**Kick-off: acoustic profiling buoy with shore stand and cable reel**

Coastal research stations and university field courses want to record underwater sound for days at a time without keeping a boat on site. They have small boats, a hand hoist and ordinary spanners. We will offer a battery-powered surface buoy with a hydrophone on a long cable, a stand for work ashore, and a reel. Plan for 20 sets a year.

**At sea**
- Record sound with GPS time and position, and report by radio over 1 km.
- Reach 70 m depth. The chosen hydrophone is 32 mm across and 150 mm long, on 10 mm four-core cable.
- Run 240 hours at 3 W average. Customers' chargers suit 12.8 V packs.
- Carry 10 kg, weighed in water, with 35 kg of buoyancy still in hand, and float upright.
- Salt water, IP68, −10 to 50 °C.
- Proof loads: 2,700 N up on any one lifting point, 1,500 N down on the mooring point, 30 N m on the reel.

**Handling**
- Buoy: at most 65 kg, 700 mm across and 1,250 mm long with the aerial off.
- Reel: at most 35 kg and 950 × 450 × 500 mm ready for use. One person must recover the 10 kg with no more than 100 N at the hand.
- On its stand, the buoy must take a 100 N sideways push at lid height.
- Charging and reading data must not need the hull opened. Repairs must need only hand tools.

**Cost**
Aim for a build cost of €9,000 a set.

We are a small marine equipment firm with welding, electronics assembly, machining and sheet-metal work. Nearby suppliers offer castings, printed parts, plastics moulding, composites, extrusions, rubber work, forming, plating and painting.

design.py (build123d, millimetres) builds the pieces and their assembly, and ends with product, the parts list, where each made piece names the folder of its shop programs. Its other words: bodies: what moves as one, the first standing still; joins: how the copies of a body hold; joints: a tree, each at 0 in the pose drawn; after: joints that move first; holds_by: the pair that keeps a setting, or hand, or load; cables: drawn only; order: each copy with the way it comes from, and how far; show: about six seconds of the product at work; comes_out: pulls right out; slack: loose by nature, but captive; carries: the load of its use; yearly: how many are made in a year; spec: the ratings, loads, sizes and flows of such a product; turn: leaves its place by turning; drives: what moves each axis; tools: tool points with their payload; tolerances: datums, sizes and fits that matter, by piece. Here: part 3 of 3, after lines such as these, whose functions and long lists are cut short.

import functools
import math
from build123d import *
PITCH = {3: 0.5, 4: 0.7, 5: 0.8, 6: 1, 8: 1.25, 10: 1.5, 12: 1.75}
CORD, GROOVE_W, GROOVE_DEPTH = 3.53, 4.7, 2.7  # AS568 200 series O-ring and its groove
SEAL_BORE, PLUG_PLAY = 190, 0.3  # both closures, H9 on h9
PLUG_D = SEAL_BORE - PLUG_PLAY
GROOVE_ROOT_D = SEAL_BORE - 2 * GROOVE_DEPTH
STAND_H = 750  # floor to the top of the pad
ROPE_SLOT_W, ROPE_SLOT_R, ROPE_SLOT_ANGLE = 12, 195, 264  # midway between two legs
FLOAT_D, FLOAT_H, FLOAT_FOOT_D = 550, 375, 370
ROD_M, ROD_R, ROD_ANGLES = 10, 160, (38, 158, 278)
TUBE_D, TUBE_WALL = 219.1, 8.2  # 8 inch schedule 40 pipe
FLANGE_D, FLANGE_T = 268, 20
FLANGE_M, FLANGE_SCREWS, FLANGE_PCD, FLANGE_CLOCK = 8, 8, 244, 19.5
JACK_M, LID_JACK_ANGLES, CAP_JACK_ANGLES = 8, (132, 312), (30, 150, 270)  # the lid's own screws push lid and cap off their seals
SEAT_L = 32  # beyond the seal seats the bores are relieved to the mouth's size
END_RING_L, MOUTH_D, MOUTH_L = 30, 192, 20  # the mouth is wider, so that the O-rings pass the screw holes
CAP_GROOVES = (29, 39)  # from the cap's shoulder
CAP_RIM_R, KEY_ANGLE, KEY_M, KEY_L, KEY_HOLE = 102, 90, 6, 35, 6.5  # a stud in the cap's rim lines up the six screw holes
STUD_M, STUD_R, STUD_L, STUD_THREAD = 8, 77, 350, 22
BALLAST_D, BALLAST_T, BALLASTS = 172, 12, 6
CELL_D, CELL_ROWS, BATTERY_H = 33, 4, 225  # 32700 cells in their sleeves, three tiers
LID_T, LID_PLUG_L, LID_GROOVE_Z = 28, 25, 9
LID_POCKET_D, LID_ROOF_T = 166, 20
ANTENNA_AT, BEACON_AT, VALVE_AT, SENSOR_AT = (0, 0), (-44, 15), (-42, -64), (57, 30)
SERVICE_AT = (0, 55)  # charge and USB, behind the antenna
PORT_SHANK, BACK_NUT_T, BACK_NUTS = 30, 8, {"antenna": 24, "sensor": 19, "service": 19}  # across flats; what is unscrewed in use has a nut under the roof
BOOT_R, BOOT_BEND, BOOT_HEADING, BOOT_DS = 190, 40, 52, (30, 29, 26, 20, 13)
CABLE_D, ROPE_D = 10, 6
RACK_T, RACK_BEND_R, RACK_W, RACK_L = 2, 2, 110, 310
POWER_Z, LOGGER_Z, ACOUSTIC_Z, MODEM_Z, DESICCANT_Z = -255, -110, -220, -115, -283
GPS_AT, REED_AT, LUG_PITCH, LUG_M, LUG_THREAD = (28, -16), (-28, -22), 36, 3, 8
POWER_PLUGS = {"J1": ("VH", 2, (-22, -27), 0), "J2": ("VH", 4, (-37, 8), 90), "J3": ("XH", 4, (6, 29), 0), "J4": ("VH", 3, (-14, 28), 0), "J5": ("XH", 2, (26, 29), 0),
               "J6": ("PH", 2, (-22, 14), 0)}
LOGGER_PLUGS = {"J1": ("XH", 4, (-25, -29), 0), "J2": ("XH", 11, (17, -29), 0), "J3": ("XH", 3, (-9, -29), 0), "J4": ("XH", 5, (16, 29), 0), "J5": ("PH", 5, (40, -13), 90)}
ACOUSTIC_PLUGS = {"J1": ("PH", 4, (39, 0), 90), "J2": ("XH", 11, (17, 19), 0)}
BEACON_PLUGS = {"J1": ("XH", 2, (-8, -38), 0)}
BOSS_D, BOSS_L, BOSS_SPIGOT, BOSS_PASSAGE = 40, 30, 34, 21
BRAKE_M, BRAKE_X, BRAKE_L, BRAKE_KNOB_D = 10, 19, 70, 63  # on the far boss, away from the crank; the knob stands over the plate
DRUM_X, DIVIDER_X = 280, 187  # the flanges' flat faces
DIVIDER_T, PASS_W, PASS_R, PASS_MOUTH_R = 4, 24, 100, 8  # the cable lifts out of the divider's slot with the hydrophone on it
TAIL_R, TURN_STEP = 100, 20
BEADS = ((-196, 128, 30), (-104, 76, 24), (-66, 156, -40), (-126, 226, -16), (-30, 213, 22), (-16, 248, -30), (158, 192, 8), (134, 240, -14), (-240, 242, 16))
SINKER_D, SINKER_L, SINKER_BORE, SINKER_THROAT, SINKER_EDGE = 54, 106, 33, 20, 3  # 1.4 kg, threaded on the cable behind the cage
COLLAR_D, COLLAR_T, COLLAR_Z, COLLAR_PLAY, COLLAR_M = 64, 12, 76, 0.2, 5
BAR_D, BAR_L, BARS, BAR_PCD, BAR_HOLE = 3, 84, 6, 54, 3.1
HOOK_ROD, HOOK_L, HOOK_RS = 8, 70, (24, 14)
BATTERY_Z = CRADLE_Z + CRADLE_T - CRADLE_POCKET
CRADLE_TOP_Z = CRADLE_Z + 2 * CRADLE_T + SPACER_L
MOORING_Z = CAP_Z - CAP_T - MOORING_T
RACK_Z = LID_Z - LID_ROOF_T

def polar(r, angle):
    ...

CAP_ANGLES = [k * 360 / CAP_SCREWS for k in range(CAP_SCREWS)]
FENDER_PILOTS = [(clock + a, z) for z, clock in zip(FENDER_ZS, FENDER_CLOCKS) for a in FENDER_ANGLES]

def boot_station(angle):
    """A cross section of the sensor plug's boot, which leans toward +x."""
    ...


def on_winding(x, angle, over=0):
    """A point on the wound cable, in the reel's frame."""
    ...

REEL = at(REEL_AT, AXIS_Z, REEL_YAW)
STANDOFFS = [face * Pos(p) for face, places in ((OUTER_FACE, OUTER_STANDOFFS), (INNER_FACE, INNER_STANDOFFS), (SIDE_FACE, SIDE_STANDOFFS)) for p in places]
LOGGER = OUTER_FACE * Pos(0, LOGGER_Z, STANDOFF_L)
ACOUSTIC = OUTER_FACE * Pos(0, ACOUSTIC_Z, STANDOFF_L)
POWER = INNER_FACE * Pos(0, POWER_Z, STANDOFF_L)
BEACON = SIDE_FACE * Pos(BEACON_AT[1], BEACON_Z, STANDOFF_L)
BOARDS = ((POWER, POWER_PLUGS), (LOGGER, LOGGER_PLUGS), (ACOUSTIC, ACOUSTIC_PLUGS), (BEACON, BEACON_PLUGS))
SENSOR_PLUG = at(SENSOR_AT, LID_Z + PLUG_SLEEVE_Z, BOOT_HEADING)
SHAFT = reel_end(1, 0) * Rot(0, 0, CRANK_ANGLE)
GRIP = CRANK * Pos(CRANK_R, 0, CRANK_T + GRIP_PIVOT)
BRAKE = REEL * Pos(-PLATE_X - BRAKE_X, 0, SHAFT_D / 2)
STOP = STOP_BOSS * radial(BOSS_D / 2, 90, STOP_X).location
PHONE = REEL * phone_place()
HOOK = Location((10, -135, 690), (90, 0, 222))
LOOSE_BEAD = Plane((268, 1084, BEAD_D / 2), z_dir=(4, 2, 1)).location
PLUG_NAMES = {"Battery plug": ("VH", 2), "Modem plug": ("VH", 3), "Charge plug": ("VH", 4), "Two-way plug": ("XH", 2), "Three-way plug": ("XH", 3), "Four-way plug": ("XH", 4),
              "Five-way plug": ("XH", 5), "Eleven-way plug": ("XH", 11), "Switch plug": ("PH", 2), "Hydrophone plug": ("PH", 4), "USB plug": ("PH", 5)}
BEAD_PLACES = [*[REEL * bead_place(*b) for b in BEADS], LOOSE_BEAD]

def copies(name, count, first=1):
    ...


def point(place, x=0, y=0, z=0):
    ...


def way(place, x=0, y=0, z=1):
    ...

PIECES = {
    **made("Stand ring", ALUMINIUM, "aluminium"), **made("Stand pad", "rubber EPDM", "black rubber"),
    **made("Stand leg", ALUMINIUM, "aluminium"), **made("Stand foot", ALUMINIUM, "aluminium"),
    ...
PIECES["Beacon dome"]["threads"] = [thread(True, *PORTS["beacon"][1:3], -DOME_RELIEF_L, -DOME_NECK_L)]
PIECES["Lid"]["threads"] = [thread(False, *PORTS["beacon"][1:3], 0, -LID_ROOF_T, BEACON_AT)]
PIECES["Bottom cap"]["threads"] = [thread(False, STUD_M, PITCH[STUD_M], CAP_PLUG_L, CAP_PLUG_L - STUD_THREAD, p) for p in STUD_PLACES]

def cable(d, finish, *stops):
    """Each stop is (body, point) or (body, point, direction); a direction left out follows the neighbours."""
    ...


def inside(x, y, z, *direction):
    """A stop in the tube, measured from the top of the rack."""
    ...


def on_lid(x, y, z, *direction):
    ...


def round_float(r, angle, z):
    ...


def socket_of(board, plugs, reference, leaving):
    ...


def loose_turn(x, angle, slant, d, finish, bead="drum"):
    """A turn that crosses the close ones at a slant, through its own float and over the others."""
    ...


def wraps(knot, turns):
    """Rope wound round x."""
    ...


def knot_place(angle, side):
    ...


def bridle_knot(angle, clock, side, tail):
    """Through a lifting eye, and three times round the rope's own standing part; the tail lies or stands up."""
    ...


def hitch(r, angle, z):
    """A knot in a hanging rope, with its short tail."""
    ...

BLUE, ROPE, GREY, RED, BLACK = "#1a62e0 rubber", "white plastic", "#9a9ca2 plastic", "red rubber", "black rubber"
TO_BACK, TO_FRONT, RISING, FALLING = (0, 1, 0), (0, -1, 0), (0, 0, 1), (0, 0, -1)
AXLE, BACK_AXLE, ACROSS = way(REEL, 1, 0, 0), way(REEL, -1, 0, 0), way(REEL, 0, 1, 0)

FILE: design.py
SPLICE = point(REEL, DIVIDER_X - CABLE_D, PASS_R, 0)  # a moulded splice joins the blue cable to the hydrophone's tail; it is left off
CABLE_GRIP = Plane((152, 150, 420), x_dir=(0.3, 0.2, 1), z_dir=(1, 0, -0.3)).location  # the bridle's rolling hitch takes the cable's pull off the plug
BEAD_BODIES = [f"float {k + 1}" for k in range(len(BEAD_PLACES))]
BOOT_END = SENSOR_PLUG * boot_station(BOOT_BEND).location
KNOT_CLOCKS, KNOT_SIDES, KNOT_TAILS = (50, 160, 330), (-6, 6, 7), ((2, 14, 36), (20, 26, 2), (20, 26, 2))
KNOTS = [("buoy", point(knot_place(*k), 16, 0, -2)) for k in zip(ROD_ANGLES, KNOT_SIDES)]
LOOP_Z = (CRADLE_TOP_Z + RACK_Z - RACK_L) / 2
SHANK_END = LID_ROOF_T - PORT_SHANK

# Rails: battery 12.8 V, 10 A fuse in the pack and 3 A on the power board; the reed switch under the lid (power J6) holds the main switch on or off.
#   12.8 V switched, 0.5 A: radio modem (power J4).  5 V, 0.35 A, from the step-down converter: logger (power J3), beacon (power J5, switched by the logger).
#   3.3 V, 0.2 A, on the logger: GPS receiver (logger J4), card, compass, humidity sensor.  5 V and 3.3 V analogue, 30 mA: acoustic board (logger J2).
# Inputs: hydrophone and depth sensor, fed with 5 V (acoustic J1, through the sensor socket); modem data (logger J3).
# Service socket: charge, 14.8 V 3 A ahead of its diode (power J2), and USB to the card (logger J5); its contacts are dead until a lead feeds them.
# No axis has a motor, brake coil or encoder.
CABLES = [
    # two turns of slack let the lid and rack come right out before the battery is unplugged
    cable(5, RED, ("buoy", (0, 0, BATTERY_Z + BATTERY_H + 10), RISING), *[("buoy", (*polar(55, 90 * k), LOOP_Z + 14 * (k - 4))) for k in range(9)],
          inside(30, 30, -305), socket_of(POWER, POWER_PLUGS, "J1", -1)),
    cable(5, RED, inside(*SERVICE_AT, SHANK_END, FALLING), inside(37, 22, -212, FALLING), socket_of(POWER, POWER_PLUGS, "J2", -1)),
    cable(3, RED, socket_of(POWER, POWER_PLUGS, "J4", 1), inside(14, 3, -205, RISING), inside(14, -18, MODEM_Z - 33, RISING)),
    cable(3, RED, socket_of(POWER, POWER_PLUGS, "J5", 1), inside(-26, 2, -204, RISING), inside(-16, 7, -78, RISING), socket_of(BEACON, BEACON_PLUGS, "J1", -1)),
    cable(4, GREY, socket_of(POWER, POWER_PLUGS, "J3", 1), inside(-5, 6, -200, RISING), inside(-4, -22, -174, TO_FRONT), inside(-4, -58, -174, TO_FRONT),
          inside(-16, -78, -157, (-0.5, 0, 1)), socket_of(LOGGER, LOGGER_PLUGS, "J1", -1)),
    cable(3, GREY, socket_of(LOGGER, LOGGER_PLUGS, "J3", 1), inside(-3, -74, -154, (0.4, 0, -1)), inside(2, -58, -169, TO_BACK), inside(0, -38, -169, TO_BACK), inside(-8, -18, MODEM_Z - 33, RISING)),
    cable(5, GREY, socket_of(LOGGER, LOGGER_PLUGS, "J2", 1), inside(17, -83, -170, FALLING), socket_of(ACOUSTIC, ACOUSTIC_PLUGS, "J2", -1)),
    cable(3, GREY, inside(*GPS_AT, -10, FALLING), inside(4, -36, -45, TO_FRONT), inside(4, -58, -45, TO_FRONT), inside(10, -77, -63, (0.3, 0, -1)), socket_of(LOGGER, LOGGER_PLUGS, "J4", -1)),
    cable(2, GREY, inside(*REED_AT, -6, FALLING), inside(-24, -10, -50), inside(-10, 2, -110), inside(18, 12, -195), socket_of(POWER, POWER_PLUGS, "J6", -1)),
    cable(4, BLACK, inside(SERVICE_AT[0] - 3, SERVICE_AT[1], SHANK_END, FALLING), inside(-8, 30, -44, TO_FRONT), inside(-4, -36, -45, TO_FRONT), inside(-4, -58, -45, TO_FRONT),
          inside(6, -80, -76), inside(30, -78, -108), socket_of(LOGGER, LOGGER_PLUGS, "J5", -1)),
    cable(3, BLACK, inside(*ANTENNA_AT, SHANK_END - 10, FALLING), inside(0, -18, MODEM_Z + 39, FALLING)),
    cable(4, BLACK, inside(*SENSOR_AT, SHANK_END, FALLING), inside(68, 10, -90), inside(66, -40, -175), inside(48, -74, -206), socket_of(ACOUSTIC, ACOUSTIC_PLUGS, "J1", -1)),
    # the sensor cable: over the float, down to the floor, and up onto the drum
    cable(CABLE_D, BLUE, ("buoy", point(BOOT_END), way(BOOT_END)), on_lid(122, 118, 204), on_lid(170, 185, 162), on_lid(210, 245, 58), on_lid(238, 285, -65), on_lid(250, 290, -330),
          ("buoy", (205, 260, 570)), ("buoy", point(CABLE_GRIP), way(CABLE_GRIP, -1, 0, 0)), ("ground", (112, 150, 300)), ("ground", (40, 420, 30)), ("ground", (40, 800, CABLE_D / 2), (0.1, 1, 0)),
          ("ground", (141, 998, CABLE_D / 2)), (BEAD_BODIES[-1], point(LOOSE_BEAD), way(LOOSE_BEAD)), ("ground", (400, 1120, 80)), ("ground", point(REEL, 30, -170, -90)),
          ("ground", point(REEL, *on_winding(70, 170))), ("ground", point(REEL, 100, -40, 85)), ("ground", point(REEL, 140, 60, 72)), ("ground", SPLICE, AXLE)),
    cable(CABLE_D, BLACK, ("drum", point(PHONE), way(PHONE, z=-1)), ("drum", point(PHONE, z=COLLAR_Z - SINKER_L), way(PHONE, z=-1)),
          ("drum", point(REEL, 234, 122, -96), RISING), ("drum", point(REEL, 228, TAIL_R + CABLE_D / 2, -34), RISING), ("drum", SPLICE, BACK_AXLE)),
    cable(CABLE_D, BLUE, *[("drum", point(REEL, 214 + k, *polar(TAIL_R + CABLE_D / 2, 280 - 30 * k))) for k in range(11)]),
    *[loose_turn(*b, ROPE_D, GREY, body) for b, body in zip(BEADS, BEAD_BODIES)],
    *[loose_turn(*t, CABLE_D, BLUE) for t in ((-255, 170, 12), (-172, 170, -18), (-20, 150, -56), (22, 170, 14), (66, 170, -30), (92, 170, 12))],
    *[bridle_knot(*k) for k in zip(ROD_ANGLES, KNOT_CLOCKS, KNOT_SIDES, KNOT_TAILS)], hitch(156, 38, -200), hitch(166, 39, -322),
    cable(ROPE_D, ROPE, KNOTS[2], round_float(250, 288, 368), round_float(292, 289, 320), round_float(304, 289, 278), round_float(305, 287, 220), round_float(304, 285, 160),
          round_float(275, 283, 105), round_float(245, 280, 62), round_float(215, 272, 25), round_float(ROPE_SLOT_R, ROPE_SLOT_ANGLE, -12), round_float(190, ROPE_SLOT_ANGLE, -45),
          *[("hook", point(HOOK, -HOOK_RS[1] + x, 0, z)) for x, z in ((-12, 9), (0, 7), (7, 0), (0, -7), (-6, 0))]),
    # the tail and the bight of the knot at the hook
    cable(ROPE_D, ROPE, round_float(190, ROPE_SLOT_ANGLE, -45), *[("buoy", p) for p in ((-10, -168, 708), (-11, -153, 682), (-16, -148, 656))]),
    cable(ROPE_D, ROPE, round_float(190, ROPE_SLOT_ANGLE, -45), *[("buoy", p) for p in ((6, -160, 706), (28, -150, 694), (48, -140, 706), (50, -138, 728))]),
    cable(ROPE_D, ROPE, KNOTS[0], round_float(250, 29, 368), round_float(292, 27, 320), round_float(304, 26, 278), round_float(304, 24, 160), round_float(292, 22, 56),
          round_float(262, 20, -25), round_float(205, 25, -75), round_float(154, 39, -145), round_float(156, 38, -200), round_float(160, 39, -300), round_float(178, 41, -340),
          *wraps(CABLE_GRIP, 4)),
    cable(ROPE_D, ROPE, KNOTS[1], round_float(244, 160, 371), round_float(280, 146, 330), round_float(304, 138, 278), round_float(304, 134, 160), round_float(275, 131, 60),
          round_float(238, 128, -25), round_float(170, 120, -90), round_float(135, 85, -150), round_float(154, 42, -196)),
]

# ================================================================ what moves, what is joined, and the order of assembly
STAND = ["Stand ring-1", "Stand pad-1", *copies("Stand leg", 3), *copies("Stand foot", 3)]
BOSSES = ["Brake boss-1", "Stop boss-1"]
FRAME = [*copies("Frame hoop", 2), *copies("Frame rail", 4), *copies("Bearing plate", 2), *copies("Reel foot", 4), *BOSSES, *copies("Bush", 2)]
BOARD_NAMES = ("Power board-1", "Logger board-1", "Acoustic board-1", "Beacon board-1")
PLUGS_ON = [(f"{name}-{k + 1}", board) for name, kind in PLUG_NAMES.items()
            for k, board in enumerate(b for b, (_, plugs) in zip(BOARD_NAMES, BOARDS) for plug in plugs.values() if plug[:2] == kind)]
SCREWS_OUTER, SCREWS_INNER, SCREWS_SIDE = range(1, 9), range(9, 17), range(17, 19)


def put(names, direction=None, travel=None, **more):
    step = {"put": [names] if isinstance(names, str) else names, **more}
    return {**step, "from": list(direction), "travel": travel} if direction else step


def group(name, *steps):
    return {"group": name, "steps": list(steps)}


def board_group(name, place):
    board = f"{name.capitalize()} board-1"
    return group(name, put(board), put([plug for plug, on in PLUGS_ON if on == board], way(place), 20))


def some(name, numbers):
    return [f"{name}-{k}" for k in numbers]


def all_in(steps):
    return [name for step in steps for name in (all_in(step["steps"]) if "steps" in step else step["put"]) if name[0] != "@"]


BUNGS = copies("Bung", FLANGE_SCREWS + len(LID_JACK_ANGLES))
BUOY_STEPS = [
    # with its liners welded in, the float is leak tested through the filling hole before it is foamed
    group("float", put("Float shell-1"), put(copies("Rod liner", 3), RISING, FLOAT_H + 10), put("Foam core-1", in_place="poured"), put("Fill plug-1", FALLING, 20),
          put("Fender-1", RISING, 260), put("Fender-2", RISING, 140),
          *[put(f"Fender screw-{k + 1}", (*polar(1, a), 0), 40) for k, (a, _) in enumerate(FENDER_PILOTS)]),
    group("mooring", put("Mooring plate-1"), put("Mooring eye-1", FALLING, 30), put("Mooring nut-1", RISING, 20), put("Anode-1", FALLING, 20), put(copies("Anode screw", 2), FALLING, 25)),
    group("stack", put("Bottom cap-1"), put("Bore O-ring-1", RISING, 30), put("Bore O-ring-2", RISING, 20), put("@mooring", FALLING, 30), put(copies("Mooring screw", 4), FALLING, 30),
          put("Cap key-1", FALLING, 40), put(copies("Ballast stud", 4), RISING, 30),
          *[put(name, RISING, STUD_L) for name in (*copies("Ballast disc", BALLASTS), "Ballast sleeve-1", "Cradle plate-1")],
          put("Battery-1", RISING, 270), put(copies("Cradle spacer", 4), RISING, 270), put("Battery cushion-1", RISING, 40), put("Cradle plate-2", RISING, 60),
          put(copies("Stud washer", 4), RISING, 30), put(copies("Stud nut", 4), RISING, 30)),
    board_group("power", POWER), board_group("logger", LOGGER), board_group("acoustic", ACOUSTIC), board_group("beacon", BEACON),
    group("rack", put("Rack-1"), put(some("Standoff", SCREWS_OUTER), TO_BACK, 15), put(some("Standoff", SCREWS_INNER), TO_FRONT, 15), put(some("Standoff", SCREWS_SIDE), (-1, 0, 0), 15),
          put(copies("Grommet", 2), TO_FRONT, 15), put("@logger", TO_FRONT, 20), put("@acoustic", TO_FRONT, 20), put(some("Board screw", SCREWS_OUTER), TO_FRONT, 15),
          put("@power", TO_BACK, 60), put("Radio modem-1", TO_BACK, 60), put(some("Board screw", SCREWS_INNER), TO_BACK, 60),
          put("@beacon", (1, 0, 0), 10), put(some("Board screw", SCREWS_SIDE), (1, 0, 0), 15), put("Desiccant-1", TO_FRONT, 20)),
    group("head", put("Lid-1"), put(["Antenna O-ring-1", "Dome O-ring-1", "Valve O-ring-1", *copies("Socket O-ring", 2)], RISING, 10),
          put(["Antenna mount-1", "Beacon dome-1", "Vent valve-1", "Sensor socket-1", "Service socket-1"], RISING, 50),
          put(["Antenna nut-1", *copies("Socket nut", 2)], FALLING, 40), put("Guard hoop-1", RISING, 20),
          put(copies("Hoop washer", 2), FALLING, 45), put(copies("Hoop screw", 2), FALLING, 45),
          put(["GPS receiver-1", "Reed switch-1"], FALLING, 40), put(copies("Lug screw", 4), FALLING, 15), put("Bore O-ring-3", FALLING, 30), put("@rack", FALLING, 110), put(copies("Rack screw", 4), FALLING, 20)),
    group("flange", put("Top flange-1"), put(copies("Flange post", FLANGE_SCREWS), FALLING, 45)),
    # the stack goes in, and comes out, with the hull lying on a bench
    group("hull", put("Tube-1"), put("@flange", RISING, 50), put("End ring-1", FALLING, 50), put("@stack", FALLING, 410),
          *[put(f"Cap screw-{k + 1}", (*polar(1, a), 0), 35) for k, a in enumerate(CAP_ANGLES)],
          put("Face O-ring-1", RISING, 10), put("@head", RISING, 320), put(copies("Flange washer", 8), RISING, 20), put(copies("Flange screw", 8), RISING, 55),
          put(BUNGS, RISING, 10)),
    group("clamp", put("Clamp ring-1"), put("Float gasket-1", RISING, 20), put(copies("Tie rod", 3), RISING, 20),
          put(copies("Rod washer", 3), FALLING, 20), put(copies("Rod screw", 3), FALLING, 35)),
    group("buoy", put("@clamp"), put("@float", RISING, 420), put("@hull", RISING, 1000), put(copies("Eye seat", 3), RISING, 20),
          put(copies("Lifting eye", 3), RISING, 30), put(["Antenna-1", "Service cap-1", "Sensor plug-1"], RISING, 30)),
]
DRUM_STEPS = [
    group("cage", put("Cage collar-1"), put(copies("Cage bar", BARS), way(PHONE), 20), put("Cage ring-1", way(PHONE), 50), put("Cage ring-2", way(PHONE), 20)),
    # the sinker is threaded on the hydrophone's cable before that is spliced
    group("sensor", put("Hydrophone-1"), put("@cage", way(PHONE), 90), put("Sinker-1", way(PHONE, z=-1), 90), put(copies("Collar screw", 2), way(PHONE, 1, 0, 0), 20)),
    # the drum is welded on a mandrel through both hubs
    group("drum", put("Drum core-1"), put("Drum divider-1", AXLE, 110), put("Drum flange-1", BACK_AXLE, 20), put("Drum flange-2", AXLE, 20),
          put("Hub-1", BACK_AXLE, 20), put("Hub-2", AXLE, 20)),
    group("crank", put("Crank arm-1"), put("Hub-3", AXLE, 20)),
]
FITTING_STEPS = [put("Thrust washer-1", RISING, 100), put("Reel shaft-1", AXLE, 760), put("Thrust washer-2", AXLE, 50), put("@crank", AXLE, 45),
                 put(copies("Spring pin", 2), way(SHAFT, 0, 1, 0), 45)]
WINDING_STEPS = [put("Tail cable-1", in_place="wound"), put("Cable winding-1", in_place="wound"), put("@sensor", way(PHONE), 150), put("Lashing-1", in_place="tied")]
FLOATS = copies("Cable float", len(BEAD_PLACES))
FLOAT_STEPS = [put(name, way(REEL, 0, *polar(1, b[1])), 25) for name, b in zip(FLOATS, BEADS)]

product = {
    "name": "Autonomous acoustic profiling buoy",
    "yearly": 20,
    "pieces": PIECES,
    "bodies": {"ground": STAND + FRAME, "buoy": all_in(BUOY_STEPS), "hook": ["Snap hook-1"], "drum": [*all_in(DRUM_STEPS + FITTING_STEPS + WINDING_STEPS), "Grip base-1"],
               "grip": ["Crank grip-1"], "brake": ["Brake screw-1"], "stop": ["Stop pin-1"], **{body: [name] for body, name in zip(BEAD_BODIES, FLOATS)}},

    "joins": [
        *[[f"Stand leg-{k}", other, "weld"] for k in (1, 2, 3) for other in ("Stand ring-1", f"Stand foot-{k}")], ["Stand pad-1", "Stand ring-1", "glue"],
        *[[piece, "Float shell-1", "weld"] for piece in ("Fill plug-1", *copies("Rod liner", 3))],  # hot-gas welds, all round and dressed flush
        *[[fender, "Float shell-1", "press"] for fender in copies("Fender", 2)],  # stretched on
        *[[bung, "Lid-1", "press"] for bung in BUNGS], *[[post, "Top flange-1", "press"] for post in copies("Flange post", FLANGE_SCREWS)],
        ["Top flange-1", "Tube-1", "glue"], ["End ring-1", "Tube-1", "glue"],  # solvent cement
        ["Desiccant-1", "Rack-1", "glue"], ["Battery cushion-1", "Battery-1", "glue"],  # self-adhesive
        *[[f"Bore O-ring-{k}", plug, "press"] for k, plug in ((1, "Bottom cap-1"), (2, "Bottom cap-1"), (3, "Lid-1"))],  # stretched into their grooves
        *[[standoff, "Rack-1", "press"] for standoff in copies("Standoff", len(STANDOFFS))],  # self-clinching, drawn without their heads
        *[[plug, board, "solder"] for plug, board in PLUGS_ON],  # the header is soldered; the lead's housing, drawn as one with it, unplugs
        *[[rail, hoop, "weld"] for rail in copies("Frame rail", 4) for hoop in copies("Frame hoop", 2)],
        *[[f"Reel foot-{k}", f"Frame hoop-{(k + 1) // 2}", "weld"] for k in (1, 2, 3, 4)],
        *[join for k, boss in enumerate(BOSSES, 1) for join in ([f"Bearing plate-{k}", f"Frame hoop-{k}", "weld"], [boss, f"Bearing plate-{k}", "weld"], [f"Bush-{k}", boss, "press"])],
        *[[f"Spring pin-{k}", other, "press"] for k in (1, 2) for other in ("Reel shaft-1", f"Hub-{k + 1}")],  # slotted and oversize as sold, drawn as fitted
        ["Hub-3", "Crank arm-1", "weld"],
        *[[a, f"Drum flange-{k}", "weld"] for k in (1, 2) for a in ("Drum core-1", f"Hub-{k}")], ["Drum core-1", "Drum divider-1", "weld"],
        ["Cable winding-1", "Drum core-1", "linked"],  # wound on; it comes right off for use
        ["Lashing-1", "Sinker-1", "tie"], ["Lashing-1", "Tail cable-1", "tie"],
        *[[bar, other, "weld"] for bar in copies("Cage bar", BARS) for other in ("Cage collar-1", *copies("Cage ring", 2))],
    ],
    "joints": [
        # the buoy lies on its stand by its weight; afloat it also rolls and pitches
        {"name": "heave", "type": "turn-slide", "on": "ground", "moves": "buoy", "at": [0, 0, STAND_H], "axis": RISING, "range": {"slide": [0, 620], "turn": [-180, 180]}, "comes_out": True, "holds_by": "hand"},
        {"name": "hook", "type": "ball", "on": "buoy", "moves": "hook", "at": point(HOOK, -HOOK_RS[1]), "axis": way(HOOK), "slack": True},
        {"name": "brake", "type": "screw", "on": "ground", "moves": "brake", "at": point(BRAKE), "axis": RISING, "pitch": PITCH[BRAKE_M], "range": [0, 2520], "comes_out": True},
        {"name": "stop", "type": "turn-slide", "on": "ground", "moves": "stop", "at": point(STOP), "axis": way(STOP), "range": {"slide": [0, 55], "turn": [-180, 180]}, "comes_out": True},
        # the screw is a drag of about 8 N m; the pin holds the cable's full pull
        {"name": "reel", "type": "hinge", "on": "ground", "moves": "drum", "at": point(REEL), "axis": AXLE, "after": {"brake": 360, "stop.slide": BOSS_D}, "holds_by": ["Brake screw-1", "Reel shaft-1"]},
        {"name": "grip", "type": "hinge", "on": "drum", "moves": "grip", "at": point(GRIP), "axis": way(GRIP, 0, 1, 0), "range": [0, 90], "holds_by": ["Crank grip-1", "Grip base-1"]},
        # each float hangs on its line between two seizings, which are left off
        *[{"name": body, "type": "ball", "on": "ground" if place is LOOSE_BEAD else "drum", "moves": body, "at": point(place), "axis": way(place), "slack": True}
          for body, place in zip(BEAD_BODIES, BEAD_PLACES)],
    ],
    "drives": [],  # the sea moves the buoy, and a hand the reel
    "cables": CABLES,
    "order": [
        group("stand", put("Stand ring-1"), put(copies("Stand leg", 3), FALLING, 20), put(copies("Stand foot", 3), FALLING, 20), put("Stand pad-1", RISING, 20)),
        put("@stand"), *BUOY_STEPS, put("@buoy", RISING, 620),
        put("Snap hook-1", TO_FRONT, 40),  # it is tied to its rope
        *DRUM_STEPS,
        group("frame", put("Frame hoop-1"), put(copies("Frame rail", 4), AXLE, 20), put("Frame hoop-2", AXLE, 20), put(copies("Reel foot", 4), FALLING, 20),
              *[put(name, side, 20) for names in (copies("Bearing plate", 2), BOSSES) for name, side in zip(names, (BACK_AXLE, AXLE))],
              put("Bush-1", AXLE, 20), put("Bush-2", BACK_AXLE, 20)),
        group("reel", put("@frame"), put("@drum", [-v for v in ACROSS], 380), put("Brake screw-1", RISING, 15), *FITTING_STEPS, put(["Grip base-1", "Crank grip-1"], AXLE, 20), *WINDING_STEPS,
              *FLOAT_STEPS, put("Stop pin-1", way(STOP), 55)),
        put("@reel", RISING, 100), put(FLOATS[-1], RISING, 60),
    ],
    "show": [{"move": {"brake": 360, "stop.slide": BOSS_D, "grip": 90}, "seconds": 0.8}, {"move": {"reel": 720}, "seconds": 2.4, "steady": True}, {"light": True, "seconds": 0.5},
             {"move": {"heave.slide": 620}, "seconds": 1.5}, {"move": {"heave.slide": 590, "heave.turn": 20}, "seconds": 0.8}],
    "tools": [{"on": "Mooring eye-1", "at": [0, 0, MOORING_Z - 40], "payload_kg": 10}],
    "carries": [{"on": ["Mooring eye-1"], "newtons": 100}],
    "tolerances": {
        "Top flange": {"general": "ISO 2768-mK", "datums": [[FLANGE_D / 2 - 5, 0, 0], [SEAL_BORE / 2, 0, -SEAT_L / 2]],
                       "features": [{"at": [SEAL_BORE / 2, 0, -SEAT_L / 2], "size": "H9", "ra": 0.8}]},
        "End ring": {"general": "ISO 2768-mK", "datums": [[TUBE_D / 2 - 5, 0, 0], [SEAL_BORE / 2, 0, MOUTH_L + SEAT_L / 2]],
                     "features": [{"at": [SEAL_BORE / 2, 0, MOUTH_L + SEAT_L / 2], "size": "H9", "ra": 0.8}, {"at": [*polar(MOUTH_D / 2, KEY_ANGLE), MOUTH_L / 2], "size": "H9"}]},
        "Lid": {"general": "ISO 2768-mK", "datums": [[FLANGE_D / 2 - 5, 0, -LID_T], [PLUG_D / 2, 0, -LID_T - LID_GROOVE_Z / 2]],
                "features": [{"at": [GROOVE_ROOT_D / 2, 0, -LID_T - LID_GROOVE_Z - GROOVE_W / 2], "size": "h9", "ra": 1.6},
                             {"at": [PLUG_D / 2, 0, -LID_T - LID_GROOVE_Z / 2], "size": "h9"}]},
        "Bottom cap": {"general": "ISO 2768-mK", "datums": [[TUBE_D / 2 - 5, 0, 0], [PLUG_D / 2, 0, (MOUTH_L + CAP_GROOVES[0]) / 2]],
                       "features": [*[{"at": [GROOVE_ROOT_D / 2, 0, z + GROOVE_W / 2], "size": "h9", "ra": 1.6} for z in CAP_GROOVES],
                                    {"at": [PLUG_D / 2, 0, (MOUTH_L + CAP_GROOVES[0]) / 2], "size": "h9"},
                                    {"at": [*polar((MOUTH_D - PLUG_PLAY) / 2, KEY_ANGLE), MOUTH_L / 2], "size": "h9"}]},
    },
    "spec": {"grams": 89700,
             "volts": 12.8, "watts": 3, "run_hours": 240, "ip": 68, "use": "outdoor, wet, salt water", "celsius": [-10, 50],
             "loads": [{"on": "Lifting eye-1", "newtons": 2700, "way": RISING},  # five times the buoy's weight
                       {"on": "Mooring eye-1", "newtons": 1500, "way": FALLING},  # three times its reserve buoyancy
                       {"joint": "reel", "newton_metres": 30}]},
}
